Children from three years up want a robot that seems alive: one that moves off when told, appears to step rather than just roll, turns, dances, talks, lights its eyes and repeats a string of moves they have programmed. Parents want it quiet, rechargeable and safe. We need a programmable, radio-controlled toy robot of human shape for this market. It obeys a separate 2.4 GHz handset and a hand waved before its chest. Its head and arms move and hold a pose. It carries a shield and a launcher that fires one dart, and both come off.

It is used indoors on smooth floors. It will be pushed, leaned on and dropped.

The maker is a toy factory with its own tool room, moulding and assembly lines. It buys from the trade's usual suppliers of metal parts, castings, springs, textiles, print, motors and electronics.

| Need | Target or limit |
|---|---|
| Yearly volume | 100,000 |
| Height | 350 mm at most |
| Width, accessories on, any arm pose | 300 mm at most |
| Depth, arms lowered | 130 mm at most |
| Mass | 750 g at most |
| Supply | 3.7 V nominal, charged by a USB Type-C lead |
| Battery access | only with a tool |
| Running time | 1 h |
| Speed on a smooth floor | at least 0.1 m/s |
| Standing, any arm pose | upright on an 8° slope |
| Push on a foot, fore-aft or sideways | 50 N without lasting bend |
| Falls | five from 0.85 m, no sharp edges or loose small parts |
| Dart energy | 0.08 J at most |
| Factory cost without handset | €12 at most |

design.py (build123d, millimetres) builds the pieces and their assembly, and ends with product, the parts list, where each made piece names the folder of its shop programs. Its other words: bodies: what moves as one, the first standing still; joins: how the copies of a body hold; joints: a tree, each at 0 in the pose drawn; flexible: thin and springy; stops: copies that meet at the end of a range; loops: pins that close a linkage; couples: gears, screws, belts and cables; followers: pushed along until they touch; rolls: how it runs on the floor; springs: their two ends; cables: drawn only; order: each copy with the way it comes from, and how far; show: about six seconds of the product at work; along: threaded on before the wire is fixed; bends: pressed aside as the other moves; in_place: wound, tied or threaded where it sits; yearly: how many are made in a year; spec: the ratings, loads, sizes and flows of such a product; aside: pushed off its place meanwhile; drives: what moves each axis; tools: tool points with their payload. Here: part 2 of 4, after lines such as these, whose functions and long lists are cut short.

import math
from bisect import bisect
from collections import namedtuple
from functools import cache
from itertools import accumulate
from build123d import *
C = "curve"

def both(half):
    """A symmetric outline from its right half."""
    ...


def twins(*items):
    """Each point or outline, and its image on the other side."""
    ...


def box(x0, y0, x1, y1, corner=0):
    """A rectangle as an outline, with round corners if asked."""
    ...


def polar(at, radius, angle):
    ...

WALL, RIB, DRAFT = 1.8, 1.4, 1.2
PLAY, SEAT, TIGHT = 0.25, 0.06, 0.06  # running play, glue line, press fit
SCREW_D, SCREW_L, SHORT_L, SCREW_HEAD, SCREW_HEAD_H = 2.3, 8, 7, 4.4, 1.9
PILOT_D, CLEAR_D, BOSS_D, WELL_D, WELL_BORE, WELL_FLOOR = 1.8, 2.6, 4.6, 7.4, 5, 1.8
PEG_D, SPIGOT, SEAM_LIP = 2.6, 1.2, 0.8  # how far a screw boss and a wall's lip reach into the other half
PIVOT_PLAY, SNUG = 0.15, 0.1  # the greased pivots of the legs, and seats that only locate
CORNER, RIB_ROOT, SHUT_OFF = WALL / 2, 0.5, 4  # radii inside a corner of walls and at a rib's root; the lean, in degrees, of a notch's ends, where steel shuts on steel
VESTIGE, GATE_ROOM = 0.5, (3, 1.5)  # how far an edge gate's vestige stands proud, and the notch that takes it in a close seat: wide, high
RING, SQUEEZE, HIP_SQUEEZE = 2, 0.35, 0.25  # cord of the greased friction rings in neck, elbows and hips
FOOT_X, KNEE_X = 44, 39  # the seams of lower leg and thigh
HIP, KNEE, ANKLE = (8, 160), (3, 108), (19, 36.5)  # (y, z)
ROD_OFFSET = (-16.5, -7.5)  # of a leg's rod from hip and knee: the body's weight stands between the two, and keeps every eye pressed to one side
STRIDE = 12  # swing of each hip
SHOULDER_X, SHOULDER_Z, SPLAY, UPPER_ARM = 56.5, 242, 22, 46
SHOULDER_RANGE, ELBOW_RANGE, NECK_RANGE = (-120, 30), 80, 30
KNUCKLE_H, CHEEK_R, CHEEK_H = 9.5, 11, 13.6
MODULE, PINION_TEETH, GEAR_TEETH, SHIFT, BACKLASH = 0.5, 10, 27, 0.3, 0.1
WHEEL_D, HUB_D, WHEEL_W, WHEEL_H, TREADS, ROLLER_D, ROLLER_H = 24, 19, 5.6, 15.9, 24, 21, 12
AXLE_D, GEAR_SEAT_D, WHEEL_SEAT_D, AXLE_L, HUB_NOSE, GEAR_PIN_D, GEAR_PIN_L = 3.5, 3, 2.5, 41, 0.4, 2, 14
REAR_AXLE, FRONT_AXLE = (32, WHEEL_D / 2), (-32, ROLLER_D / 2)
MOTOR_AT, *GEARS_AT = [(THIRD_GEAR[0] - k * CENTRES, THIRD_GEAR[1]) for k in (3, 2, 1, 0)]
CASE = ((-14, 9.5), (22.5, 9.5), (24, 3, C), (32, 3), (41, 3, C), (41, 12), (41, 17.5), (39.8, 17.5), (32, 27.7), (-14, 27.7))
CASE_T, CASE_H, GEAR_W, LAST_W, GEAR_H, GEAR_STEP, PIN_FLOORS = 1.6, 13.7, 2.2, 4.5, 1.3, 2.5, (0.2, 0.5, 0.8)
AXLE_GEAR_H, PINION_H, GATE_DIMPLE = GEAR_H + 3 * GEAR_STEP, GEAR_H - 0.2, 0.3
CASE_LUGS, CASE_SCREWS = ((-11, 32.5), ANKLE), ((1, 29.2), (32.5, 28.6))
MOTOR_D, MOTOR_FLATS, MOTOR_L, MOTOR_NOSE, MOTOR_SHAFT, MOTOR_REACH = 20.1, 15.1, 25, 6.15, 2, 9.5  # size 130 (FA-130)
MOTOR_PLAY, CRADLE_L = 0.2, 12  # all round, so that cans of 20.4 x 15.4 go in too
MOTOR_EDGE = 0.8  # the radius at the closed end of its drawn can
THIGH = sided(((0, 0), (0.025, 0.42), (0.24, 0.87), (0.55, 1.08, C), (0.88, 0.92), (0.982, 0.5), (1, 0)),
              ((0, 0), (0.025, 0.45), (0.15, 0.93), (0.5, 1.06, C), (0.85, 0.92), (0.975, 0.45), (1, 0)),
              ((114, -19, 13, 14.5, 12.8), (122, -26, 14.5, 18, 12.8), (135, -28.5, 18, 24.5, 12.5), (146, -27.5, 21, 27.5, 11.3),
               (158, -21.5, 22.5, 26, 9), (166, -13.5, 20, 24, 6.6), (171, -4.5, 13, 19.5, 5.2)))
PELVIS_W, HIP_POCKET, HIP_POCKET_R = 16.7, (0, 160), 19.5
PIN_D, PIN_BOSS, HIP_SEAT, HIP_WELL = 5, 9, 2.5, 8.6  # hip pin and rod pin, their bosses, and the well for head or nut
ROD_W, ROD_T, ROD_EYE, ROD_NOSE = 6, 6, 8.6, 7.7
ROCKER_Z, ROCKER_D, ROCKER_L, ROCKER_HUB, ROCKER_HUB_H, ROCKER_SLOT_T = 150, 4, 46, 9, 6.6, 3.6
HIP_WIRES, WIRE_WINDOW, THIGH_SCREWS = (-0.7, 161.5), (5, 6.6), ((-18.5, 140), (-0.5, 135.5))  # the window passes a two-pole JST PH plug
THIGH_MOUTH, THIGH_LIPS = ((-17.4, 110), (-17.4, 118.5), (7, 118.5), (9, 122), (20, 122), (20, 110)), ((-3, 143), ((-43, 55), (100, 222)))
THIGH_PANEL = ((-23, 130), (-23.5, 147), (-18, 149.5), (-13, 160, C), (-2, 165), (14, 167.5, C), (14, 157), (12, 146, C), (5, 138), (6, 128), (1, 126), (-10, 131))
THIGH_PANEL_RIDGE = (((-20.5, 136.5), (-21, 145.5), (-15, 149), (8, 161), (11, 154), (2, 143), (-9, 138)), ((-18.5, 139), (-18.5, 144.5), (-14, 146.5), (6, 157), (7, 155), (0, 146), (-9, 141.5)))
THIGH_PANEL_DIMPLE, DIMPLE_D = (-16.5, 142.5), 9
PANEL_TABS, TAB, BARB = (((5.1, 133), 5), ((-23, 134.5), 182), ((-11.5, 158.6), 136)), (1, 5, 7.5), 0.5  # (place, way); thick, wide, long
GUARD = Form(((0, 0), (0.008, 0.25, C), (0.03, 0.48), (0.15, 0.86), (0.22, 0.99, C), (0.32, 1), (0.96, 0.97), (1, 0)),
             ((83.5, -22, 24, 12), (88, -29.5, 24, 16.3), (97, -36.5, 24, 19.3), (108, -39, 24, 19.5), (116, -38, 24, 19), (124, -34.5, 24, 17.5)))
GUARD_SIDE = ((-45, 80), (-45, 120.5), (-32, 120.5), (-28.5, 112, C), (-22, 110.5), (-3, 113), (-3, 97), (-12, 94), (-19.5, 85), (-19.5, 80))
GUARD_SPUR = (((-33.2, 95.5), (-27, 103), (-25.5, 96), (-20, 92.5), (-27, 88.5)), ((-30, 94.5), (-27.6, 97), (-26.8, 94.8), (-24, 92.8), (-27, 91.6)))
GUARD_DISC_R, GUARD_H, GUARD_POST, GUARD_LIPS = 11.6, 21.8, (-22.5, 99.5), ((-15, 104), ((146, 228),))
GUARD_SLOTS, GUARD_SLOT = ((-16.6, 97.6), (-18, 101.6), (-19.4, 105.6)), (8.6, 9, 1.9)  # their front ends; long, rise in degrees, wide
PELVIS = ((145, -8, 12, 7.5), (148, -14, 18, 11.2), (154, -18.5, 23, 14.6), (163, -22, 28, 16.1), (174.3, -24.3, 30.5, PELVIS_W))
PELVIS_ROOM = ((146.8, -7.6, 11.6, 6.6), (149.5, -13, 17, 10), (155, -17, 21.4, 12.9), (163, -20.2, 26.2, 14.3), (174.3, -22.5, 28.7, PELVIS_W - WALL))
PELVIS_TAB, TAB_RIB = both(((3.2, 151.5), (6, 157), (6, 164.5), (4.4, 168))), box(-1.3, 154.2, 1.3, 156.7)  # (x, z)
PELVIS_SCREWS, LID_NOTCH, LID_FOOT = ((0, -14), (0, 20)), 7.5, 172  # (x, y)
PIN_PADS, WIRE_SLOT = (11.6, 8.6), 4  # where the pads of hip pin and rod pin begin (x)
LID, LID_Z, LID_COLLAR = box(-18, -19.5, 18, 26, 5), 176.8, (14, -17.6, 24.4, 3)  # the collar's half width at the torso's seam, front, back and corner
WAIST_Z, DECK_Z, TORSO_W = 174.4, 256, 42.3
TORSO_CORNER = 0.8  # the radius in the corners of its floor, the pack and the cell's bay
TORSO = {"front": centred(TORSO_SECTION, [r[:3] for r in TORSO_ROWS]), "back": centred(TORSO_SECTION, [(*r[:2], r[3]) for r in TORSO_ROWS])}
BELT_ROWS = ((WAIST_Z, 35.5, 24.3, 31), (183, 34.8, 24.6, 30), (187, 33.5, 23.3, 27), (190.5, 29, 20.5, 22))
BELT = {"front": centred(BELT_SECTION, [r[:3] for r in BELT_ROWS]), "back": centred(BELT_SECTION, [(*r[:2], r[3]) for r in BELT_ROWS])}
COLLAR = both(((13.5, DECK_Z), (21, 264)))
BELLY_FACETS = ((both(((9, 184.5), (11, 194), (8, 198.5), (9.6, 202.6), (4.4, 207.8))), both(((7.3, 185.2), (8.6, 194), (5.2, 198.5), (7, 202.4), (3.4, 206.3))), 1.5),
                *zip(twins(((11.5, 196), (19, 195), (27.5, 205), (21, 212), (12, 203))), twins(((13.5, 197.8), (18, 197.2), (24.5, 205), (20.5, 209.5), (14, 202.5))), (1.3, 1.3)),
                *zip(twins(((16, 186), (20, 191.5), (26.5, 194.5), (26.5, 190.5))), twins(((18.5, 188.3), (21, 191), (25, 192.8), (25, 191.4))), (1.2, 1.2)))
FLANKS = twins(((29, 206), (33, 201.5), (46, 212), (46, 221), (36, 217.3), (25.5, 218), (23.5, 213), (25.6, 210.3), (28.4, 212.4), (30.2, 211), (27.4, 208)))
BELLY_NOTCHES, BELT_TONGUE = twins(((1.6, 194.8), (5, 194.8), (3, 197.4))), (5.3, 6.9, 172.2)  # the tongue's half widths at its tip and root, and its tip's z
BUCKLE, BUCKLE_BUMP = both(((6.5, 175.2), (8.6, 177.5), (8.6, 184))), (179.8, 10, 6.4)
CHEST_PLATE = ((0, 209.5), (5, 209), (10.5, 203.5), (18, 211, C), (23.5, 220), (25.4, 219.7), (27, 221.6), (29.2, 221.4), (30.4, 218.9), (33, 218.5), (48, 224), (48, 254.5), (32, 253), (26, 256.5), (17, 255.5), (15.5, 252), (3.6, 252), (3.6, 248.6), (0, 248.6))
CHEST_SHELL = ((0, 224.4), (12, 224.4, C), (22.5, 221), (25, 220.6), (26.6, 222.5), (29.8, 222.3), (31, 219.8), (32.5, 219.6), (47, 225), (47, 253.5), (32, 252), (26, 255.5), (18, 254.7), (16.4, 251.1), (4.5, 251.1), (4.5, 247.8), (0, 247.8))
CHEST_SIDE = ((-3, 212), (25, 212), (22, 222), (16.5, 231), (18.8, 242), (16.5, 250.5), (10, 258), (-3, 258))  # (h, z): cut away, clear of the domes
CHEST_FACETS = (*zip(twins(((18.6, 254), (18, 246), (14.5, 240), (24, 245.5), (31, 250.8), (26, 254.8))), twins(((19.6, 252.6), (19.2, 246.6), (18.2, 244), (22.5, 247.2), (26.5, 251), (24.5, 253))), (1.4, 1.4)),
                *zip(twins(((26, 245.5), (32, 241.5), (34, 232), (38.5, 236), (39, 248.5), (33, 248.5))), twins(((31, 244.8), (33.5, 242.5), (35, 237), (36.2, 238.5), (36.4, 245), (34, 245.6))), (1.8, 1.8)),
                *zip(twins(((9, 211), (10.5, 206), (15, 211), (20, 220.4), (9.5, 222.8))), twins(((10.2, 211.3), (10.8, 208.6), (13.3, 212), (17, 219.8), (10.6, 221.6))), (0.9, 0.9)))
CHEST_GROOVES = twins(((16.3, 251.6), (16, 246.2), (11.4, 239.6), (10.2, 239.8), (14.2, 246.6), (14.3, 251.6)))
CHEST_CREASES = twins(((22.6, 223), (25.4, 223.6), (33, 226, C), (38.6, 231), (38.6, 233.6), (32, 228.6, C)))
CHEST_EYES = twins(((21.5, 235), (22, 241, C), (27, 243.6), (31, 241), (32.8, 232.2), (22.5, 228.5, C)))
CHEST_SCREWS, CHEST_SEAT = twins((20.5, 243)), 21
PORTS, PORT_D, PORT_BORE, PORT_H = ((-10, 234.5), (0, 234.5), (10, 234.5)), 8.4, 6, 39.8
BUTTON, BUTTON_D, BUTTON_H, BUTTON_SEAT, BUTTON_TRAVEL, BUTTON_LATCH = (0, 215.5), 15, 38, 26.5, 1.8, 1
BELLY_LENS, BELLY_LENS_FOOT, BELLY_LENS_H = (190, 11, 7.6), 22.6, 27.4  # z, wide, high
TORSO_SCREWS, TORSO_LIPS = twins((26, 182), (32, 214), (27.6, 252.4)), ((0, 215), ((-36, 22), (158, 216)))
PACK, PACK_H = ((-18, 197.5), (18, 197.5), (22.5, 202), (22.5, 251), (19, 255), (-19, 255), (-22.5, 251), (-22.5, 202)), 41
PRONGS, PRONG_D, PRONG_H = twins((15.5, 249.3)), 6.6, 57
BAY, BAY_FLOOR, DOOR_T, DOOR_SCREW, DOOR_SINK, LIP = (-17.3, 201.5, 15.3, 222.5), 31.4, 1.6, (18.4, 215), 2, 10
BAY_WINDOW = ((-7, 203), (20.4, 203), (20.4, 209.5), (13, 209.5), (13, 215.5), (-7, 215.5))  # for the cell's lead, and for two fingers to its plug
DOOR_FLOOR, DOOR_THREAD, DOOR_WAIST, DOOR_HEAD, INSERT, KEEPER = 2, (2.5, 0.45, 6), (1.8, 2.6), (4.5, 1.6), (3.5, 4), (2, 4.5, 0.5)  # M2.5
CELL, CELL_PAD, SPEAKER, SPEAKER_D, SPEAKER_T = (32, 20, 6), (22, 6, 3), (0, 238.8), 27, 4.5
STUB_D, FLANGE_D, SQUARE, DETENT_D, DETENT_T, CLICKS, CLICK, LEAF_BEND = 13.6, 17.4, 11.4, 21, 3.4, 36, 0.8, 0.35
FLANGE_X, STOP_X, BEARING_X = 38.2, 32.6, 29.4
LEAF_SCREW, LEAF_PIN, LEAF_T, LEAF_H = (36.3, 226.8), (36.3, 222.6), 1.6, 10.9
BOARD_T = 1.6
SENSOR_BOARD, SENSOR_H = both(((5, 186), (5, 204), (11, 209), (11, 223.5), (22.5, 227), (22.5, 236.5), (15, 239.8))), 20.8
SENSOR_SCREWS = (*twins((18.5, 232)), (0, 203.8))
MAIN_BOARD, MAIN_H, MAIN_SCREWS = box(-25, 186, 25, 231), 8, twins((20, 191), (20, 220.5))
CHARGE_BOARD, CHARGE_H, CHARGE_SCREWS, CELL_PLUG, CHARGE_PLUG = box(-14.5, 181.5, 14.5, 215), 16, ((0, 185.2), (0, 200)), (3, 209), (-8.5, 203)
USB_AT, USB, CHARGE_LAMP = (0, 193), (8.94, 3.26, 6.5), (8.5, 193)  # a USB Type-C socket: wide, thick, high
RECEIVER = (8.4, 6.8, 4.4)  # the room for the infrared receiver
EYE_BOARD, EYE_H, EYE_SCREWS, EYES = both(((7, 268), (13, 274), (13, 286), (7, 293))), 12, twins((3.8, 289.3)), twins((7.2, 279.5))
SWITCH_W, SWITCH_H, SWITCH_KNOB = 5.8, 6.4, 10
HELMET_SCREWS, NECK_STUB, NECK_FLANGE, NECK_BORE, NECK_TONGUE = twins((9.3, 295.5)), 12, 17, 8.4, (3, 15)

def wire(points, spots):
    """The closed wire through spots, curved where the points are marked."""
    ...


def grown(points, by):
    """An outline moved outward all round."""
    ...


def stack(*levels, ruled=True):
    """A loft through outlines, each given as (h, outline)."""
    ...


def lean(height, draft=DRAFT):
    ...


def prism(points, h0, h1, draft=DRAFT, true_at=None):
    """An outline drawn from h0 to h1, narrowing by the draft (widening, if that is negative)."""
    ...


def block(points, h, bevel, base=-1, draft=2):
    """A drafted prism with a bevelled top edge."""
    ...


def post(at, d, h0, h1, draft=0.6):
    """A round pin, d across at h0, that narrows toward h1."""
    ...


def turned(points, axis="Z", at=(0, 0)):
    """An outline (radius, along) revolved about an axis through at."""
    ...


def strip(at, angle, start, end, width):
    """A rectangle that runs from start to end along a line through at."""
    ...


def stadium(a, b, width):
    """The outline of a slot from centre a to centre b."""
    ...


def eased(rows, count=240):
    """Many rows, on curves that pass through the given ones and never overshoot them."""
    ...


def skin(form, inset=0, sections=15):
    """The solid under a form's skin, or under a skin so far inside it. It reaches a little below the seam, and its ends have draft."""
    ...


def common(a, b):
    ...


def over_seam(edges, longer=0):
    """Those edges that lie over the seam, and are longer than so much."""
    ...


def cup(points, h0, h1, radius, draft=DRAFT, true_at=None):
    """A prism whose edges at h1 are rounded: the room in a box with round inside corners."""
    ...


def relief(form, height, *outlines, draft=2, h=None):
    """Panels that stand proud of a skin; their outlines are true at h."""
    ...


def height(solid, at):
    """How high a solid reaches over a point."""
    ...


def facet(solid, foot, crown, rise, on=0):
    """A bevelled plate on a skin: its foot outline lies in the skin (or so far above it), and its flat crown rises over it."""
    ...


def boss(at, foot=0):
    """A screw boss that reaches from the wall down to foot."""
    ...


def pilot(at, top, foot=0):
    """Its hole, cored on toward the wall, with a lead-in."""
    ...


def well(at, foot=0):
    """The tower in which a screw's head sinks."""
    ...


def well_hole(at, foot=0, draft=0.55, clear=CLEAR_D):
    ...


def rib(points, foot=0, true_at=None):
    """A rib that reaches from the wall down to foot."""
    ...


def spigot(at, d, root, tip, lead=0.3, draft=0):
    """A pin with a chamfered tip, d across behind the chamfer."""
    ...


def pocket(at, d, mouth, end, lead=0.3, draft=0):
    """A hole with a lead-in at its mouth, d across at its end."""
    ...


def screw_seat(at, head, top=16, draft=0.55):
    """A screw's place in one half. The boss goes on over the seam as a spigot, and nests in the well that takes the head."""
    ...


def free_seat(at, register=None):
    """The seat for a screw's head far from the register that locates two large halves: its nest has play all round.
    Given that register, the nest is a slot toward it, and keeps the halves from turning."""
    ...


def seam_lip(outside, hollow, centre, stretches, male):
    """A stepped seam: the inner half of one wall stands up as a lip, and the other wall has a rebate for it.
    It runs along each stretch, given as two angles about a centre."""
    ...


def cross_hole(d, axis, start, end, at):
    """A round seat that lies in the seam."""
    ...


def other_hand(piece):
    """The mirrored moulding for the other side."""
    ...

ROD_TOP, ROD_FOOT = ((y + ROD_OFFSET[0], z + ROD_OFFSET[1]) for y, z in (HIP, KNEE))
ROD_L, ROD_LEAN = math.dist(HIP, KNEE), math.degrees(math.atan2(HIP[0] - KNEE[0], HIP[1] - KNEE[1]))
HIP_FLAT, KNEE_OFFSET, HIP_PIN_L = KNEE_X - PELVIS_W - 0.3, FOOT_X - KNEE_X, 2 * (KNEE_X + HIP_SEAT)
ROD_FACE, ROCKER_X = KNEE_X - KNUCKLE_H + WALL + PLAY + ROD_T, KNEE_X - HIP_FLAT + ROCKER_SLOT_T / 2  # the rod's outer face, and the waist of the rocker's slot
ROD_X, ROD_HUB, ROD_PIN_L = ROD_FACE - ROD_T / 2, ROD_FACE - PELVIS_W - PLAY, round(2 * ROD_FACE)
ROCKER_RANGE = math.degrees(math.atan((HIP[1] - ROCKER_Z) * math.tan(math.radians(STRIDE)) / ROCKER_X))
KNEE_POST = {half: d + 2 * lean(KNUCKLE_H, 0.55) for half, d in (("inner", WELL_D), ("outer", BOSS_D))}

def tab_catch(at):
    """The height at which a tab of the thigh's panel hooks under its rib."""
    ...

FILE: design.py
@cache
def thigh(half):
    """Half of a thigh. The screws go in from the outer side, under the panel."""
    form, inner, gap, bore = THIGH[half], half == "inner", KNUCKLE_H + PLAY, PIN_D + PIVOT_PLAY
    rocker, waist = (HIP[0], ROCKER_Z - 0.1), KNEE_X - ROCKER_X
    slot = lambda by: stadium((rocker[0], rocker[1] - 0.5), (rocker[0], rocker[1] + 0.5), ROCKER_D + PIVOT_PLAY + 2 * by)
    with BuildPart() as part:
        add(skin(form))
        if inner:
            add([post(HIP_POCKET, 2 * HIP_POCKET_R, HIP_FLAT, 40, -3), post(KNEE, 2 * GUARD_DISC_R + 1.2, CHEEK_H, 40, -3)], mode=Mode.SUBTRACT)
        with BuildPart(mode=Mode.SUBTRACT):
            add(skin(form, WALL))
            if inner:
                add([post(HIP_POCKET, 2 * (HIP_POCKET_R + WALL), HIP_FLAT - WALL, 40, -3), *map(boss, THIGH_SCREWS), post(HIP, PIN_BOSS, 0, 40, -0.6),
                     prism(stadium(HIP, rocker, PIN_D + 2 * RING + 3), HIP_FLAT - ROCKER_SLOT_T, 40, -DRAFT)], mode=Mode.SUBTRACT)
            else:
                add([*map(well, THIGH_SCREWS), post(HIP, HIP_WELL + 2.8, 0, 40, -0.6),
                     *(rib(strip(at, angle, -0.5, 4.5, 2), tab_catch(at)) for at, angle in PANEL_TABS)], mode=Mode.SUBTRACT)
            add(post(KNEE, 2 * (GUARD_DISC_R + WALL) + 1.2, gap, 40, -3), mode=Mode.SUBTRACT)
        add(prism(THIGH_MOUTH, -2, gap), mode=Mode.SUBTRACT)
        add(post(KNEE, 2 * CHEEK_R, gap, CHEEK_H, 2))
        split(bisect_by=Plane.XY)
        add(pocket(KNEE, KNEE_POST[half] + PIVOT_PLAY + 0.05, CHEEK_H, KNUCKLE_H, draft=0.55), mode=Mode.SUBTRACT)
        if inner:
            # The hip's bore and the seat of its friction ring, the rocker's waisted slot and the window for the motor's leads
            ring_seat, flare = HIP_FLAT + 0.3 - RING + HIP_SQUEEZE, lean(ROCKER_SLOT_T, ROCKER_RANGE + 2)
            add([pocket(HIP, bore, 0, HIP_FLAT, draft=0.55), post(HIP, PIN_D + 2 * RING + 0.6, ring_seat, HIP_FLAT + 1, -0.6),
                 stack((waist - ROCKER_SLOT_T, slot(flare)), (waist, slot(0)), (waist + ROCKER_SLOT_T, slot(flare))),
                 prism(box(HIP_WIRES[0] - WIRE_WINDOW[0] / 2, HIP_WIRES[1] - WIRE_WINDOW[1] / 2, HIP_WIRES[0] + WIRE_WINDOW[0] / 2, HIP_WIRES[1] + WIRE_WINDOW[1] / 2, 0.6), HIP_FLAT + 1, HIP_FLAT - 5, -0.6, HIP_FLAT + 1)], mode=Mode.SUBTRACT)
            # The rod's hub comes out through the curved slot, whose ends stop the stride
            radius, middle = math.hypot(*ROD_OFFSET), math.degrees(math.atan2(*ROD_OFFSET[::-1]))
            with BuildSketch(Plane.XY.offset(HIP_FLAT + 0.5)):
                SlotArc(Edge.make_three_point_arc(*(polar(HIP, radius, middle + a * (STRIDE - 0.8)) for a in (-1, 0, 1))), ROD_NOSE + 0.5)
            extrude(amount=-HIP_FLAT + 2, taper=-DRAFT, mode=Mode.SUBTRACT)
        else:
            add([pocket(HIP, bore, 0, HIP_SEAT + 0.1), post(HIP, HIP_WELL, HIP_SEAT, 20, -0.6),
                 *(prism(strip(at, angle, -TAB[0] - BARB - 0.2, 0.06, TAB[1] + 0.5), tab_catch(at) - 0.5, 20, -0.6) for at, angle in PANEL_TABS)], mode=Mode.SUBTRACT)
        for at in THIGH_SCREWS:
            screw_seat(at, not inner, height(skin(form), at) - 3, 1)
        seam_lip(skin(THIGH["inner"]), skin(THIGH["inner"], WALL), *THIGH_LIPS, inner)
    return part.part


def make_left_thigh_outer():
    return thigh("outer")


def make_left_thigh_inner():
    return other_hand(thigh("inner"))


def make_right_thigh_outer():
    return other_hand(thigh("outer"))


def make_right_thigh_inner():
    return thigh("inner")


@cache
def make_left_thigh_panel():
    """It is prised off at the notches over its barbs, to reach the thigh's screws and the hip's nut."""
    form, (thick, wide, long) = THIGH["outer"], TAB
    with BuildPart() as part:
        add(relief(form, 2, THIGH_PANEL, draft=6, h=12))
        add(facet(skin(form), *THIGH_PANEL_RIDGE, 2, on=2))
        add([skin(form, -SEAT), post(THIGH_PANEL_DIMPLE, DIMPLE_D, 14.2, 20, -25)], mode=Mode.SUBTRACT)
        # Hollow pegs locate it in the screw wells, and three barbed tabs hold it
        add([post(at, WELL_BORE + 0.1, 13, height(skin(form), at) - 2.2) for at in THIGH_SCREWS])
        add([post(at, 2.8, 5, 11.5) for at in THIGH_SCREWS], mode=Mode.SUBTRACT)
        tab = ((-2.1, 0.1 - thick, -0.2, wide - 1.1), (-0.5, 0.08 - thick, BARB, wide - 0.95), (long + 4, -thick - 0.25, BARB - 0.2, wide + 0.2))
        notch = ((-0.6, 2 * BARB, 3, wide + 0.5), (0, 0, 3, wide + 0.5), (long + 6, -0.3, 3, wide + 1))
        for at, angle in PANEL_TABS:
            solid = lambda levels: stack(*((tab_catch(at) + h, strip(at, angle, *sizes)) for h, *sizes in levels))
            add(common(solid(tab), skin(form, -1)))
            add(solid(notch), mode=Mode.SUBTRACT)
    return part.part


def make_right_thigh_panel():
    return other_hand(make_left_thigh_panel())


@cache
def knee_guard(half):
    """Half of a knee guard. Its rear post is the knee's pin, and its front post fixes it to the shin."""
    inner, foot, r, floor = half == "inner", CHEEK_H + PLAY, GUARD_DISC_R, GUARD_H - 4.4
    long, rise, wide = GUARD_SLOT
    with BuildPart() as part:
        add(skin(GUARD))
        add(facet(skin(GUARD), *GUARD_SPUR, 1.8))
        with BuildPart(mode=Mode.SUBTRACT):
            add(skin(GUARD, WALL))
            add([(well if inner else boss)(GUARD_POST), post(KNEE, 2 * r + 0.8, foot, 30, -1)], mode=Mode.SUBTRACT)
        add(prism(GUARD_SIDE, -2, 30, true_at=15), mode=Mode.INTERSECT)
        add(post(KNEE, 2 * r - 2, -2, 30, 0), mode=Mode.SUBTRACT)
        add(turned(((0, GUARD_H - 0.8), (3, GUARD_H - 0.8, C), (5.6, GUARD_H - 2.8), (6.6, GUARD_H - 2.8), (7.6, GUARD_H), (9.8, GUARD_H), (r - 0.2, GUARD_H - 1.4), (r, foot),
                    (r - 1.7, foot), (r - 1.9, floor), (5, floor), (3.2, floor + 1.3), (0, floor + 1.6)), at=KNEE))
        add(post(KNEE, (WELL_D if inner else BOSS_D) + 2 * lean(floor + 2, 0.55), floor + 2, -0.5, 0.55))
        split(bisect_by=Plane.XY)
        add([prism(stadium(at, polar(at, long, rise), wide), 16, 23, -3, 19) for at in GUARD_SLOTS], mode=Mode.SUBTRACT)
        for at in (KNEE, GUARD_POST):
            screw_seat(at, inner)
        seam_lip(skin(GUARD), skin(GUARD, WALL), *GUARD_LIPS, not inner)
    return part.part


def make_left_knee_guard_outer():
    return knee_guard("outer")


def make_left_knee_guard_inner():
    return other_hand(knee_guard("inner"))


def make_right_knee_guard_outer():
    return other_hand(knee_guard("outer"))


def make_right_knee_guard_inner():
    return knee_guard("inner")


def make_leg_rod():
    """With the thigh it makes a parallelogram, which keeps the sole level. It is straight and of H section, and its upper hub
    comes out of the thigh, where it is led onto its pin."""
    foot, web, bore = (0, -ROD_L), 2, PIN_D + PIVOT_PLAY
    groove = stadium((0, -ROD_EYE / 2 - 2.5), (0, ROD_EYE / 2 + 2.5 - ROD_L), ROD_W - 3.4)
    with BuildPart() as part:
        add([prism(box(-ROD_W / 2, -ROD_L, ROD_W / 2, 0), 0, ROD_T, 0.6), Solid.make_cone(ROD_EYE / 2, ROD_NOSE / 2, ROD_HUB), post(foot, ROD_EYE, 0, ROD_T, 0.55)])
        add([prism(groove, (ROD_T + s * web) / 2, ROD_T / 2 + s * ROD_T, -2) for s in (1, -1)], mode=Mode.SUBTRACT)
        add([post((0, 0), bore, 0, ROD_T, 0), pocket((0, 0), bore, ROD_HUB, ROD_T, 0.5, 0.55), pocket(foot, bore, 0, ROD_T)], mode=Mode.SUBTRACT)
    return part.part


# ---------------------------------------------------------------- Foot drive

def gear_face(teeth, shift):
    """Involute teeth of 20 degrees; the first one points along X."""
    pitch, pressure = MODULE * teeth / 2, math.radians(20)
    base, tip, root = pitch * math.cos(pressure), pitch + MODULE * (0.95 + shift), pitch - MODULE * (1.25 - shift)
    involute = lambda a: math.tan(a) - a
    thick = MODULE * (math.pi / 2 + 2 * shift * math.tan(pressure)) - BACKLASH / 2
    half = lambda r: math.degrees(thick / (2 * pitch) + involute(pressure) - involute(math.acos(min(base / r, 1))))
    radii = [max(base, root) + (tip - max(base, root)) * f for f in (0, 0.3, 0.65, 1)]
    edges = []
    for k in range(teeth):
        turn, step = 360 * k / teeth, 360 / teeth
        up, down = ([Vector(polar((0, 0), r, turn + side * half(r))) for r in radii] for side in (-1, 1))
        gap = [down[0], *(Vector(polar((0, 0), root, a)) for a in (turn + half(radii[0]) + 1, turn + step - half(radii[0]) - 1) if base > root), Vector(polar((0, 0), radii[0], turn + step - half(radii[0])))]
        edges += [Edge.make_spline(up), Edge.make_line(up[-1], down[-1]), Edge.make_spline(down[::-1]), *(Edge.make_line(a, b) for a, b in zip(gap, gap[1:]))]
    return Face(Wire(edges))


def make_pinion():
    """Its bore is blind: it is pressed on until the motor's shaft meets the floor."""
    deep = MOTOR_REACH - CASE_T / 2 - PINION_H
    with BuildPart() as part:
        extrude(gear_face(PINION_TEETH, SHIFT), GEAR_W + 0.8, (0, 0, 1))
        add(spigot((0, 0), 3.8, GEAR_W, deep + 1.3, draft=0.6))
        add(pocket((0, 0), MOTOR_SHAFT - TIGHT, 0, deep), mode=Mode.SUBTRACT)
    return part.part


def gear_web(deep=GATE_DIMPLE):
    """A gear's web is sunk where its gate is, so that the gate's mark stands clear of the next gear."""
    return turned(((2.5, -0.1), (2.8, deep), (4.7, deep), (5, -0.1)))


def make_cluster_gear():
    with BuildPart() as part:
        extrude(gear_face(GEAR_TEETH, -SHIFT), GEAR_W, (0, 0, 1))
        extrude(gear_face(PINION_TEETH, SHIFT), GEAR_STEP + LAST_W + 0.2, (0, 0, 1))
        add([pocket((0, 0), GEAR_PIN_D + 0.12, 0, GEAR_STEP + LAST_W + 1), gear_web()], mode=Mode.SUBTRACT)
    return part.part


def make_axle_gear():
    """Twice as wide as the others: the tyres slip before its teeth yield."""
    with BuildPart() as part:
        extrude(gear_face(GEAR_TEETH, -SHIFT), LAST_W, (0, 0, 1))
        add([pocket((0, 0), GEAR_SEAT_D - TIGHT, 0, LAST_W + 1, 0.1), gear_web(LAST_W - GEAR_W), gear_web().mirror(Plane.XY.offset(LAST_W / 2))], mode=Mode.SUBTRACT)
    return part.part


def motor_face(by=0):
    with BuildSketch() as face:
        Circle(MOTOR_D / 2 + by)
        Rectangle(2 * MOTOR_D, MOTOR_FLATS + 2 * by, mode=Mode.INTERSECT)
    return face.sketch


def make_gear_case():
    """The gears lie on one side of its plate and the motor on the other; the shin halves clamp its two lugs.
    Its inside corners are round; the outside ones stay square, for the sole's hooks catch on them."""
    plate, end = CASE_T / 2, HUB_NOSE + 0.2 - WHEEL_H
    seats = [GEAR_H + k * GEAR_STEP - 0.1 for k in range(3)]
    with BuildPart() as part:
        add(prism(CASE, -plate, CASE_H, 0.6))
        fillet(part.edges().sort_by_distance((*CASE[1], CASE_H / 2))[0], RIB / 2)
        add([post(at, BOSS_D + 0.3, -plate, CASE_H) for at in CASE_SCREWS])
        fillet(over_seam(part.edges(Select.NEW), CASE_H), RIB_ROOT)
        add([prism(stadium((at[0], 27), at, 7), -plate, plate) for at in CASE_LUGS])
        fillet([part.edges().sort_by_distance((x, CASE[-1][1], plate))[0] for x, _ in CASE_LUGS], RIB / 2)
        with BuildPart(mode=Mode.SUBTRACT) as room:
            add(prism(grown(CASE, -RIB), plate, CASE_H + 1, -0.6, CASE_H))
            fillet([room.edges().sort_by_distance((*at, CASE_H / 2))[0] for at in (CASE[0], CASE[-1])], CORNER)
            fillet(room.faces().sort_by(Axis.Z)[0].edges(), RIB / 2)
        add([*(post(at, 4, 0, top) for at, top in zip(GEARS_AT, seats)), post(REAR_AXLE, AXLE_D + 3, 0, seats[1]), post(REAR_AXLE, AXLE_D + 2.5, -plate, end)])
        with BuildPart():
            extrude(motor_face(MOTOR_PLAY + RIB - 0.2).moved(Pos(*MOTOR_AT, -plate)), -CRADLE_L, taper=0.6)
            with BuildPart(mode=Mode.SUBTRACT) as seat:
                extrude(motor_face(MOTOR_PLAY).moved(Pos(*MOTOR_AT, -plate)), -CRADLE_L, taper=-0.6)
                fillet(seat.faces().sort_by(Axis.Z)[-1].edges(), RIB_ROOT)
            extrude(motor_face(MOTOR_PLAY).moved(Pos(*MOTOR_AT, 0.7 - plate - CRADLE_L)), -0.8, taper=-35, mode=Mode.SUBTRACT)
        add([pocket(MOTOR_AT, MOTOR_NOSE + MOTOR_PLAY, -plate, plate + 0.1), pocket(REAR_AXLE, AXLE_D + 0.12, seats[1], end - 0.1, draft=0.55),
             *(pocket(at, GEAR_PIN_D + 0.02, top, floor, 0.2, 0.55) for at, top, floor in zip(GEARS_AT, seats, PIN_FLOORS)),
             *(pocket(at, PEG_D + SNUG, plate, -1, 0.4) for at in CASE_LUGS), *(post(at, PILOT_D, CASE_H, 1.5) for at in CASE_SCREWS)], mode=Mode.SUBTRACT)
    return part.part


def make_gear_cover():
    ends = [min(GEAR_H + (k + 1) * GEAR_STEP + LAST_W + 0.35, CASE_H) for k in range(3)]
    with BuildPart() as part:
        add([prism(grown(CASE, -0.1), CASE_H, CASE_H + CASE_T), *(post(at, BOSS_D + 0.6, CASE_H, CASE_H + CASE_T, DRAFT) for at in CASE_SCREWS)])
        add([post(at, 4.2, CASE_H, end) for at, end in zip(GEARS_AT[:2], ends)])
        add(post(GEARS_AT[2], 4.2, CASE_H + 1, CASE_H + CASE_T + 0.3))
        add([*(pocket(at, GEAR_PIN_D + 0.02, end, floor + GEAR_PIN_L + 0.1, draft=0.55) for at, end, floor in zip(GEARS_AT, ends, PIN_FLOORS)),
             pocket(REAR_AXLE, GEAR_SEAT_D + PIVOT_PLAY, CASE_H, CASE_H + 2), *(post(at, CLEAR_D, 0, CASE_H + 2, 0) for at in CASE_SCREWS)], mode=Mode.SUBTRACT)
    return part.part


def make_wheel():
    """A flanged rim and a hub, joined by a web on the outer side, where the gate's mark runs clear. Its bore is blind, and the axle's end is its stop."""
    r, web = HUB_D / 2, WHEEL_W - 1.5
    with BuildPart() as part:
        add(turned(((0, -HUB_NOSE), (2.6, -HUB_NOSE), (2.7, web), (r - 1.6, web), (r - 1.5, 0), (r + 1, 0), (r + 1, 0.9), (r, 0.9), (r - 0.06, WHEEL_W), (0, WHEEL_W))))
        add(pocket((0, 0), WHEEL_SEAT_D - TIGHT, -HUB_NOSE, AXLE_L / 2 - WHEEL_H, 0.25), mode=Mode.SUBTRACT)
    return part.part


def make_roller():
    """A rim, a web and a hub, which is pressed on up to the axle's shoulder."""
    r = ROLLER_D / 2
    with BuildPart() as part:
        add(turned(((0, -HUB_NOSE), (2.6, -HUB_NOSE), (2.8, 0), (r, 0), (r - 0.06, WHEEL_W), (r - 1.5, WHEEL_W), (r - 1.6, 1.5), (2.7, 1.5), (2.6, WHEEL_W), (0, WHEEL_W))))
        add(pocket((0, 0), WHEEL_SEAT_D - TIGHT, -HUB_NOSE, WHEEL_W + 1, 0.25), mode=Mode.SUBTRACT)
    return part.part


def make_tyre():
    with BuildPart() as part:
        with BuildSketch():
            Circle(WHEEL_D / 2)
            with PolarLocations(WHEEL_D / 2 + 0.3, TREADS, 180 / TREADS):
                Circle(0.75, mode=Mode.SUBTRACT)
            Circle(0.97 * HUB_D / 2, mode=Mode.SUBTRACT)
        extrude(amount=WHEEL_W - 0.9)
    return part.part


def make_motor_case():
    with BuildPart() as part:
        extrude(motor_face(), -MOTOR_L)
        fillet(part.faces().sort_by(Axis.Z)[-1].edges(), MOTOR_EDGE)
        add([post((0, 0), MOTOR_NOSE, 0, CASE_T, 0), post((0, 0), 10, -MOTOR_L, -MOTOR_L - 2, 0)])
        add(post((0, 0), MOTOR_SHAFT + 0.1, 2, -MOTOR_L + 1, 0), mode=Mode.SUBTRACT)
    return part.part

def make_motor_rotor():
    with BuildPart() as part:
        add(post((0, 0), MOTOR_SHAFT, 1.1 - MOTOR_L, MOTOR_REACH, 0))
    return part.part


# ---------------------------------------------------------------- Pelvis

def pelvis_plan(front, back, w):
    """The pelvis seen from above."""
    deep = back - front
    return both(((0.33 * w, front), (0.82 * w, front + 0.07 * deep), (w, front + 0.13 * deep, C), (w, front + 0.22 * deep), (w, back - 0.3 * deep), (w, back, C), (0.3 * w, back)))


@cache
def bowl(rows, by=0):
    """A smooth loft through plans of the pelvis, moved outward."""
    rows = eased(rows, 120)
    return stack(*((z, pelvis_plan(front - by, back + by, w + by)) for z, front, back, w in (rows[round(120 * (k / 12) ** 1.5)] for k in range(13))), ruled=False)


@cache
def pelvis_bowl():
    """The pelvis without what its two slides form. It has pads for the two pins, a braced well for the rocker, a notch for the belt's tongue,
    and slots from the rim into which the motors' leads are laid."""
    floor, top, y, r = PELVIS[0][0], PELVIS[-1][0] + 1, HIP[0], PIN_BOSS / 2 + 0.2
    tip, root, low = BELT_TONGUE
    well_top, swing = ROCKER_Z + ROCKER_HUB_H / 2 + 0.6, ROCKER_D / 2 + 0.9
    with BuildPart() as part:
        add(bowl(PELVIS))
        with BuildPart(mode=Mode.SUBTRACT):
            add(bowl(PELVIS_ROOM))
            add([post((0, y), ROCKER_HUB + 3.4, well_top, floor, -1), prism(box(-0.8, ROD_TOP[0] + r, 0.8, PELVIS_SCREWS[1][1]), well_top - 0.5, floor, -0.6),
                 *(post(at, BOSS_D, LID_FOOT, floor, -0.55) for at in PELVIS_SCREWS)], mode=Mode.SUBTRACT)
            add([prism(points, z + r, floor, -0.6) for (middle, z), x, fore in zip((HIP, ROD_TOP), PIN_PADS, (r, 12)) for points in twins(box(x, middle - fore, 20, middle + r))], mode=Mode.SUBTRACT)
        add([pocket((0, y), ROCKER_HUB + PIVOT_PLAY, well_top, ROCKER_Z - ROCKER_HUB_H / 2 - 0.1, 0.4, 0.55), prism(box(-7, y - swing, 7, y + swing), ROCKER_Z - ROCKER_D / 2 - 0.3, well_top + 1, -0.6),
             *(prism(points, HIP_WIRES[1] - 2.5, top, -0.6) for points in twins(box(10, HIP_WIRES[0] - WIRE_SLOT / 2, 20, HIP_WIRES[0] + WIRE_SLOT / 2)))], mode=Mode.SUBTRACT)
        add([*(prism(points, ROCKER_Z + ROCKER_D / 2 + 0.4, floor - 1, -1) for points in twins(box(7.8, y - r - 0.3, 19, y + r + 0.3))), prism(box(-1.5, -24, 1.5, -17), TAB_RIB[2][1] + 0.2, floor, -1),
             *(post(at, PILOT_D, LID_FOOT, LID_FOOT - 16) for at in PELVIS_SCREWS),
             stack(*((z, box(-x - SNUG, -26, x + SNUG, -19)) for x, z in ((tip, low - SNUG), (root + SNUG, WAIST_Z))))], mode=Mode.SUBTRACT)
    return part.part


def pin_seats(side):
    """For hip pin and rod pin: the boss on one side of the pelvis, and its hole."""
    seats = zip((HIP, ROD_TOP), PIN_PADS, (PIN_D + 2 * RING, ROD_NOSE), (PIN_D + SNUG, PIN_D - TIGHT))
    return [(facing(side, 0, at) * post((0, 0), d, PELVIS_W, x + 0.5, -0.6), facing(side, 0, at) * pocket((0, 0), bore, PELVIS_W, x - 0.6, 0.4)) for at, x, d, bore in seats]


def make_pelvis():
    bosses, holes = zip(*pin_seats(1), *pin_seats(-1))
    with BuildPart() as part:
        add(pelvis_bowl())
        add(list(bosses))
        add(list(holes), mode=Mode.SUBTRACT)
    return part.part


def make_pelvis_lid():
    """Its plate lies on the torso's floor. The motors' leads are laid into its two notches from the side."""
    top, y, (w, front, back, corner) = LID_Z + WALL, HIP_WIRES[0], LID_COLLAR
    side = lambda at: (w - lean(at, SHUT_OFF), at)
    collar = both(((side(front)[0] - corner, front), side(front + corner), side(0), side(back - corner), (side(back)[0] - corner, back)))
    with BuildPart() as part:
        add(prism(LID, LID_Z, top))
        add(prism(collar, LID_Z, WAIST_Z - 1, 0.6))
        add(prism(grown(collar, -RIB), LID_Z, WAIST_Z - 2, -0.6), mode=Mode.SUBTRACT)
        add([prism(box(-0.7, front + 0.7, 0.7, PELVIS_SCREWS[1][1]), LID_Z, WAIST_Z - 0.6, 0.6), *(post(at, WELL_D, LID_Z, LID_FOOT) for at in PELVIS_SCREWS)])
        add([*(well_hole(at, LID_FOOT) for at in PELVIS_SCREWS), *(prism(points, LID_Z, end, -0.6) for end in (top + 1, LID_FOOT) for points in twins(stadium((LID_NOTCH + WIRE_SLOT / 2, y), (22, y), WIRE_SLOT)))], mode=Mode.SUBTRACT)
    return part.part


def make_pelvis_tab():
    with BuildPart() as part:
        add(bowl(PELVIS, 2).rotate(Axis.X, -90))
        add(prism(PELVIS_TAB, 8, 30, 3, 22), mode=Mode.INTERSECT)
        add(bowl(PELVIS, 2 * SEAT).rotate(Axis.X, -90), mode=Mode.SUBTRACT)
        add(prism(TAB_RIB, 20, 17.3))
    return part.part


def make_rocker_sleeve():
    """A drum that holds the rocker bar and turns in the pelvis's well."""
    r, end, top = ROCKER_HUB / 2, ROCKER_HUB_H / 2, HIP[1] - PIN_D / 2 - PLAY - ROCKER_Z
    with BuildPart() as part:
        add(turned(((0, -end - 0.08), (r - 0.4, -end), (r, 0.4 - end), (r, end - 0.4), (r - 0.4, end), (1.8, end + 0.05), (1.8, top - 0.05), (0, top)), "Y"))
        Hole((ROCKER_D - TIGHT) / 2)
    return part.part


# ---------------------------------------------------------------- Torso

NECK_FLANGE_Z = DECK_Z - WALL - RING + SQUEEZE
NECK_STOP = NECK_TONGUE[0] * math.cos(math.radians(NECK_RANGE)) + NECK_TONGUE[1] * math.sin(math.radians(NECK_RANGE))
DOOR = box(BAY[0] - 0.6, BAY[1] - 1, 26, BAY[3] + 1)
BAY_Z, INSERT_H = (BAY[1] + BAY[3]) / 2, PACK_H - DOOR_SINK - DOOR_FLOOR


def lens_outline(by=0):
    z, wide, high = BELLY_LENS
    return stadium(((high - wide) / 2, z), ((wide - high) / 2, z), high + 2 * by)


def torso_room(half):
    """The hollow of a torso half, with its screw towers and the shoulders' inner bearings."""
    with BuildPart() as part:
        add(skin(BELT[half], WALL))
        fillet(over_seam(part.faces().sort_by(Axis.Y)[0].edges()), TORSO_CORNER)
        add(skin(TORSO[half], WALL))
        if half == "back":
            add(cup(grown(PACK, -WALL), 10, PACK_H - WALL, TORSO_CORNER, 1, 12))
        add([rib(points) for points in twins(box(BEARING_X, SHOULDER_Z - 9.5, BEARING_X + RIB, 264))], mode=Mode.SUBTRACT)
        fillet([edge for edge in over_seam(part.edges(Select.NEW), 20) if abs((edge @ 0.5).X) < BEARING_X], RIB_ROOT)
        add([prism(grown(COLLAR, WALL), -3, 45, -DRAFT, 0), *map(boss if half == "front" else well, TORSO_SCREWS)], mode=Mode.SUBTRACT)
    return part.part


def torso_openings(reach):
    """Seats of neck and shoulders, and the floor's opening for the pelvis lid."""
    x = LID_COLLAR[0] + 0.15
    return [cross_hole(NECK_STUB + PLAY, "Y", DECK_Z - 3, DECK_Z + 1, (0, 0)), prism(box(-x, WAIST_Z - 5, x, LID_Z + 2.2), -1, reach + 0.15, SHUT_OFF, 0),
            *(cross_hole(STUB_D + PLAY, "X", s * (BEARING_X - 1), s * (TORSO_W + 1), (0, SHOULDER_Z)) for s in (1, -1))]


def make_torso_front():
    form, (z, wide, high), (tip, root, low) = TORSO["front"], BUCKLE_BUMP, BELT_TONGUE
    middle, *ribs = (facet(skin(form), *plate) for plate in BELLY_FACETS)
    board_seats = [*((at, MAIN_H + BOARD_T) for at in MAIN_SCREWS), *zip(SENSOR_SCREWS, (SENSOR_H + RIB, SENSOR_H + RIB, SENSOR_H)), *((at, LEAF_H + LEAF_T) for at in twins(LEAF_SCREW))]
    with BuildPart() as part:
        add(skin(form))
        add([*relief(form, 1.1, *FLANKS), middle, *ribs])
        add([prism(points, height(middle, points[2]) - 0.7, 30, -10) for points in BELLY_NOTCHES], mode=Mode.SUBTRACT)
        add(skin(BELT["front"]))
        add(relief(BELT["front"], 1.2, BUCKLE))
        add(prism(both(((tip, low), (root, WAIST_Z), (root, WAIST_Z + 0.7))), 17, BELT_ROWS[0][2] - 0.3, true_at=22))
        add(stack(*((h, stadium((-k * (wide - high) / 2, z), (k * (wide - high) / 2, z), k * high)) for h, k in ((24.5, 1.15), (26.3, 0.85), (27, 0.35))), ruled=False))
        add(prism(COLLAR, -2, 45, -DRAFT, 0), mode=Mode.SUBTRACT)
        with BuildPart(mode=Mode.SUBTRACT) as room:
            add(torso_room("front"))
            # The neck's stops, and seats of boards, leaves, chest plate and button
            add([rib(points, 0, 11.5) for points in twins(box(NECK_STOP, NECK_FLANGE_Z - 2.5, NECK_STOP + WALL, DECK_Z))], mode=Mode.SUBTRACT)
            fillet(over_seam(room.edges(Select.NEW), NECK_TONGUE[1]), RIB_ROOT)
            add([*(boss(*seat) for seat in board_seats), *(well(at, CHEST_SEAT) for at in CHEST_SCREWS), post(BUTTON, BUTTON_D + 3.4, BUTTON_SEAT, 45, -0.6),
                 *(post(at, 1.8, LEAF_H - 0.5, 45, -0.6) for at in twins(LEAF_PIN))], mode=Mode.SUBTRACT)
        split(bisect_by=Plane.XY)
        add([*torso_openings(-LID_COLLAR[1]), post(BUTTON, BUTTON_D + 0.4, BUTTON_SEAT - 1, 45, -0.6), prism(lens_outline(SEAT), 18, 30, -0.6, 24),
             *(post(at, PORT_D + 0.3, 30, 45) for at in PORTS), *(well_hole(at, CHEST_SEAT) for at in CHEST_SCREWS),
             *(pilot(at, max(height(skin(form), at) - 2.5, h + SHORT_L - BOARD_T + 0.5), h) for at, h in board_seats)], mode=Mode.SUBTRACT)
        # A notch behind the belly lens's window for the lens's gate
        add(prism(strip((0, BELLY_LENS[0]), 90, 0, BELLY_LENS[2] / 2 + VESTIGE, GATE_ROOM[0]), 18, BELLY_LENS_FOOT + GATE_ROOM[1], true_at=BELLY_LENS_FOOT + GATE_ROOM[1]), mode=Mode.SUBTRACT)
        for at in TORSO_SCREWS:
            screw_seat(at, False, height(skin(form), at) - 3)
        seam_lip(skin(form), skin(form, WALL), *TORSO_LIPS, True)
    return part.part


def usb_outline(by=0):
    (x, z), (wide, thick, _) = USB_AT, USB
    return stadium((x - (wide - thick) / 2, z), (x + (wide - thick) / 2, z), thick + 2 * by)


def make_torso_back():
    form, ceiling, r, board = TORSO["back"], PACK_H - WALL, PRONG_D / 2, CHARGE_H + BOARD_T
    bay, lip_top = prism(box(*BAY), BAY_FLOOR, 45, -0.6), PACK_H - DOOR_T + 0.05
    lip_slot = lambda h: (h, strip((BAY[0], BAY_Z), 0, -3.3 - lean(lip_top - h, 0.6), 0.9 + lean(lip_top - h, SHUT_OFF), LIP + 0.6 + 2 * lean(lip_top - h, 2 * SHUT_OFF)))
    with BuildPart() as part:
        add(skin(form))
        add(skin(BELT["back"]))
        add(block(grown(PACK, lean(12, 1)), PACK_H, 1.2, base=12, draft=1).solid())
        fillet(part.edges(Select.NEW), TORSO_CORNER)
        add([turned(((0, PACK_H - 1), (r, PACK_H - 1), (r - 0.3, PRONG_H - 2), (r - 0.4, PRONG_H, C), (0, PRONG_H)), at=at) for at in PRONGS])
        add(prism(COLLAR, -2, 30, -DRAFT, 0), mode=Mode.SUBTRACT)
        with BuildPart(mode=Mode.SUBTRACT) as room:
            add(torso_room("back"))
            add([rib(points) for points in twins(box(STOP_X, SHOULDER_Z - 12, STOP_X + 1.6, SHOULDER_Z + 12))], mode=Mode.SUBTRACT)
            fillet(over_seam(room.edges(Select.NEW)), RIB_ROOT)
            add([rib(box(BAY[0] - 1.5, PACK[0][1], BAY[2] + 1.5, BAY[3] + 1.5), BAY_FLOOR - 1.6), rib(grown(DOOR, 1.5), PACK_H - DOOR_T - 1.6),
                 rib(box(BAY[2] - 0.4, PACK[0][1], PACK[2][0], DOOR_SCREW[1] + INSERT[0]), BAY_FLOOR - 1.5), rib(box(BAY[2], DOOR_SCREW[1], PACK[2][0], BAY[3] + 1), INSERT_H - 1.6),
                 *(boss(at, board) for at in CHARGE_SCREWS)], mode=Mode.SUBTRACT)
            add([post(at, PRONG_D - 3, ceiling - 1, PRONG_H - 3) for at in PRONGS])
            add(post(SPEAKER, SPEAKER_D + 3, ceiling - 2.5, PACK_H, -1), mode=Mode.SUBTRACT)
            add(post(SPEAKER, SPEAKER_D + 0.3, ceiling - 3, ceiling))
        split(bisect_by=Plane.XY)
        add([*torso_openings(LID_COLLAR[2] + 0.1), bay.fillet(TORSO_CORNER, bay.edges().group_by(Axis.Z)[0].sort_by(Axis.Y)[::3]), prism(DOOR, PACK_H - DOOR_T, 45, -DRAFT), prism(BAY_WINDOW, BAY_FLOOR - 2, 45, -0.6),
             prism(strip(DOOR_SCREW, 0, -4, 8, 7.5), INSERT_H, 45, -DRAFT), post(DOOR_SCREW, INSERT[0], INSERT_H + 1, BAY_FLOOR, 0),
             stack(lip_slot(MAIN_H), lip_slot(lip_top)),
             *(post(polar(SPEAKER, radius, 360 * k / count), 1.8, ceiling - 1, PACK_H + 1, 1) for radius, count in ((0, 1), (4.4, 6), (8.8, 12)) for k in range(count))], mode=Mode.SUBTRACT)
        add([prism(usb_outline(PLAY), board + 2, 27, -0.6), post(CHARGE_LAMP, 1.6, board + 2, 27, -1), *(pilot(at, board + SHORT_L - 0.8, board) for at in CHARGE_SCREWS)], mode=Mode.SUBTRACT)
        # The boss at one shoulder is the register of the two halves, and the one across from it, at the waist, runs in a slot
        across, *others, register = TORSO_SCREWS
        screw_seat(register, True)
        free_seat(across, register)
        for at in others:
            free_seat(at)
        seam_lip(skin(TORSO["front"]), skin(TORSO["front"], WALL), *TORSO_LIPS, False)
    return part.part


def make_battery_door():
    """It slides its lip under the pack's wall, and is screwed down at the other end."""
    under, edge = PACK_H - DOOR_T, DOOR[0][0] + 0.15
    with BuildPart() as part:
        add(prism(box(edge, DOOR[0][1] + 0.15, PACK[2][0] - 0.8, DOOR[2][1] - 0.15), under, PACK_H))
        with BuildSketch(Plane.XZ.offset(-BAY_Z)):
            Polygon((edge - 2.4, under - 1.5), (edge + 2.4, under - 1.6), (edge + 2.4, under), (edge, under), (edge - 2.4, under - 0.2), align=None)
        extrude(amount=LIP / 2, both=True)
        add(prism(strip(DOOR_SCREW, 0, -3.3, 3.2, 7), under, INSERT_H))
        add([post(DOOR_SCREW, DOOR_THREAD[0] + 0.2, INSERT_H, PACK_H, 0), post(DOOR_SCREW, DOOR_HEAD[0] + 0.3, PACK_H - DOOR_SINK, PACK_H + 1, -1),
             post(DOOR_SCREW, KEEPER[1] - TIGHT, INSERT_H - 1, INSERT_H + KEEPER[2] + 0.1, 0)], mode=Mode.SUBTRACT)
    return part.part


def make_door_screw():
    """Its thread is wider than the keeper, which rides on its waist: it stays in the door.."""
    (d, _, length), (waist, long), (head, high) = DOOR_THREAD, DOOR_WAIST, DOOR_HEAD
    with BuildPart() as part:
        add(turned(((0, -length), (d / 2 - 0.3, -length), (d / 2, 0.3 - length), (d / 2, -long), (waist / 2, -long), (waist / 2, 0), (head / 2, 0), (head / 2, high - 0.4), (head / 2 - 0.4, high), (0, high))))
        cross_recess(high)
    return part.part


def make_door_keeper():
    bore, outside, thick = KEEPER
    with BuildPart() as part:
        add(turned(box(bore / 2, 0, outside / 2, thick)))
    return part.part


def make_door_insert():
    with BuildPart() as part:
        add(turned(box(DOOR_THREAD[0] / 2, -INSERT[1], INSERT[0] / 2, 0)))
    return part.part


def make_chest_plate():
    form = TORSO["front"]
    with BuildPart() as part:
        add(relief(form, 1.6, both(CHEST_PLATE), draft=1.5))
        add(relief(form, 3, both(CHEST_SHELL), draft=1.5))
        add([prism(points, 45, 15, 3, 33).cut(skin(form, -2.1)) for points in (*CHEST_EYES, *CHEST_GROOVES)], mode=Mode.SUBTRACT)
        add(relief(form, 3.45, *CHEST_CREASES))
        add([facet(skin(form, -3 if foot[0][1] > BUTTON[1] else -1.6), foot, crown, rise) for foot, crown, rise in CHEST_FACETS])
        add(Solid.make_loft([wire(CHEST_SIDE, [Vector(x, z, h) for h, z in CHEST_SIDE]) for x in (-50, 50)]), mode=Mode.SUBTRACT)
        add([skin(form, -SEAT), post(BUTTON, BUTTON_D + 0.6, 28, 45, -1), *(post(at, PORT_D + 0.2, 30, 45) for at in PORTS)], mode=Mode.SUBTRACT)
        seat = CHEST_SEAT + WELL_FLOOR
        add([solid for at in CHEST_SCREWS for solid in common(boss(at, seat), skin(form, -1))])
        add([pilot(at, height(skin(form), at), seat) for at in CHEST_SCREWS], mode=Mode.SUBTRACT)
    return part.part


def make_port_insert():
    """Three black tubes, which keep the emitters' light from the receiver between them; that stands in a box at its tube's foot."""
    r, (wide, long, high) = PORT_D / 2, RECEIVER
    room = strip(PORTS[1], 0, -wide / 2, wide / 2, long)
    with BuildPart() as part:
        add(prism(both(((21.5, 228.7), (21.5, 235.6), (14, 239.8))), SENSOR_H, SENSOR_H + RIB))
        add([turned(((0, SENSOR_H + 1), (r + 0.12, SENSOR_H + 1), (r - 0.08, PORT_H - 0.5), (r - 0.1, PORT_H, C), (r - 0.6, PORT_H), (0, PORT_H)), at=at) for at in PORTS])
        add(prism(strip(PORTS[1], 0, PORTS[0][0] + 2, PORTS[2][0] - 2, long + 2.6), SENSOR_H + 1, SENSOR_H + high + 1.2))
        add(prism(room, SENSOR_H - 1, SENSOR_H + high), mode=Mode.SUBTRACT)
        add([*(post(at, PORT_BORE + 0.3, SENSOR_H - 1, PORT_H + 1) for at in PORTS), *(post(at, CLEAR_D, SENSOR_H - 1, SENSOR_H + 3, 0) for at in SENSOR_SCREWS[:2])], mode=Mode.SUBTRACT)
    return part.part


def make_chest_button():
    r, top, foot, stem = BUTTON_D / 2, BUTTON_H - BUTTON_SEAT, -RIB, SENSOR_H + SWITCH_KNOB - BUTTON_SEAT
    with BuildPart() as part:
        add(turned(((0, top - 0.7), (1, top - 0.7), (1.3, top - 0.3), (3.6, top - 0.6), (4, top), (5.6, top), (5.9, top - 0.3), (6.2, top), (r - 1, top), (r - 0.2, top, C), (r - 0.15, top - 1.2), (r, 0), (r + 1.2, 0), (r + 1.2, foot), (r - 1.4, foot),
                    (r - 1.6, top - 2), (1.5, top - 2), (1.3, stem), (0, stem))))
    return part.part


def make_belly_lens():
    with BuildPart() as part:
        add(stack((BELLY_LENS_FOOT, lens_outline(-SEAT)), (BELLY_LENS_H - 0.7, lens_outline(-2 * SEAT)), (BELLY_LENS_H, lens_outline(-0.7))))
        add([prism(lens_outline(-1.3), 22, BELLY_LENS_H - 1.8), post((0, BELLY_LENS[0]), 4.4, BELLY_LENS_H + 0.1, BELLY_LENS_H - 0.5, 30)], mode=Mode.SUBTRACT)
    return part.part


def diamond(across):
    return (across / 2, 0), (0, across / 2), (-across / 2, 0), (0, -across / 2)


def make_detent_wheel():
    """It sits on the shoulder's square. The leaf clicks in its notches, and its lug meets the back's rib."""
    r, lug = DETENT_D / 2, (180 - SHOULDER_RANGE[1] + SHOULDER_RANGE[0]) / 2
    with BuildPart() as part:
        add(prism([polar((0, 0), r - CLICK * (k % 2), 45 + 180 * k / CLICKS) for k in range(2 * CLICKS)], 0, DETENT_T, 0.6))
        add([post((0, 0), STUB_D, DETENT_T, FLANGE_X - BEARING_X + 0.6), prism((polar((0, 0), 5, 45 - lug), polar((0, 0), r - 1, 45 - lug), polar((0, 0), r - 1, 45 + lug), polar((0, 0), 5, 45 + lug)), DETENT_T, FLANGE_X - STOP_X, 0.6)])
        add(prism(diamond(SQUARE + 0.2), -0.1, 12, 0.55), mode=Mode.SUBTRACT)
    return part.part


def make_detent_leaf():
    """A leaf spring with its origin at its screw; its nose is drawn into the wheel by its preload."""
    reach, pin = SHOULDER_Z - LEAF_SCREW[1], LEAF_PIN[1] - LEAF_SCREW[1]
    nose = LEAF_H - (DETENT_D / 2 - CLICK - LEAF_BEND)
    with BuildPart() as part:
        add(prism(box(-2.8, pin - 2, 2.8, reach + 2, 1), 0, LEAF_T))
        add(stack((0, box(-1.5, reach - 1.3, 1.5, reach + 1.3)), (0.9 - nose, box(-1.4, reach - 0.9, 1.4, reach + 0.9)), (-nose, box(-1.3, reach - 0.1, 1.3, reach + 0.1))))
        with Locations((0, 0, LEAF_T)):
            Hole(CLEAR_D / 2)
        with Locations((0, pin, LEAF_T)):
            Hole(1)
    return part.part


def make_cell():
    with BuildPart() as part:
        Box(*CELL, align=(Align.CENTER, Align.CENTER, Align.MIN))
        fillet(part.edges().filter_by(Axis.X), 1.5)
    return part.part


def make_cell_pad():
    """Foam on the door, squeezed by a third: it holds the cell and lets it swell."""
    with BuildPart() as part:
        Box(*CELL_PAD, align=(Align.CENTER, Align.CENTER, Align.MAX))
    return part.part


def make_charge_socket():
    """Its shell and tongue are those of USB Type-C."""
    with BuildPart() as part:
        add(prism(usb_outline(), 0, USB[2], 0))
        add(prism(usb_outline(-0.3), 0.3, USB[2], 0), mode=Mode.SUBTRACT)
        add(prism(strip(USB_AT, 0, -3.35, 3.35, 0.7), 0, USB[2] - 1.7, 0))
    return part.part


def make_speaker():
    r = SPEAKER_D / 2
    with BuildPart() as part:
        add(turned(((0, -1), (r - 1.5, -0.6), (r - 1.5, 0), (r, 0), (r, -2.2), (7, -3), (7, -SPEAKER_T), (0, -SPEAKER_T))))
    return part.part


def make_switch_body():
    with BuildPart() as part:
        Box(SWITCH_W, SWITCH_W, SWITCH_H, align=(Align.CENTER, Align.CENTER, Align.MIN))
        add(post((0, 0), 2.7, SWITCH_H - 3 - BUTTON_TRAVEL, SWITCH_H, 0), mode=Mode.SUBTRACT)
    return part.part


def make_switch_knob():
    with BuildPart() as part:
        add(post((0, 0), 2.6, SWITCH_H - 3, SWITCH_KNOB, 0))
    return part.part


def bare_board(outline, screws):
    with BuildPart() as part:
        with BuildSketch():
            add(Face(Wire.make_polygon(outline)))
            with Locations(*screws):
                Circle(2.7 / 2, mode=Mode.SUBTRACT)
        extrude(amount=BOARD_T, dir=(0, 0, 1))
    return part.part


def make_main_board():
    return bare_board(MAIN_BOARD, MAIN_SCREWS)


def make_charge_board():
    return bare_board(CHARGE_BOARD, CHARGE_SCREWS)


def make_sensor_board():
    return bare_board(SENSOR_BOARD, SENSOR_SCREWS)


def make_eye_board():
    return bare_board(EYE_BOARD, EYE_SCREWS)


def make_eye_lamp():
    with BuildPart() as part:
        Box(3.5, 2.8, 1.8, align=(Align.CENTER, Align.CENTER, Align.MIN))
        add(turned(((0, 1.8), (1.3, 1.8), (1.3, 3.4, C), (0, 3.4))))
    return part.part
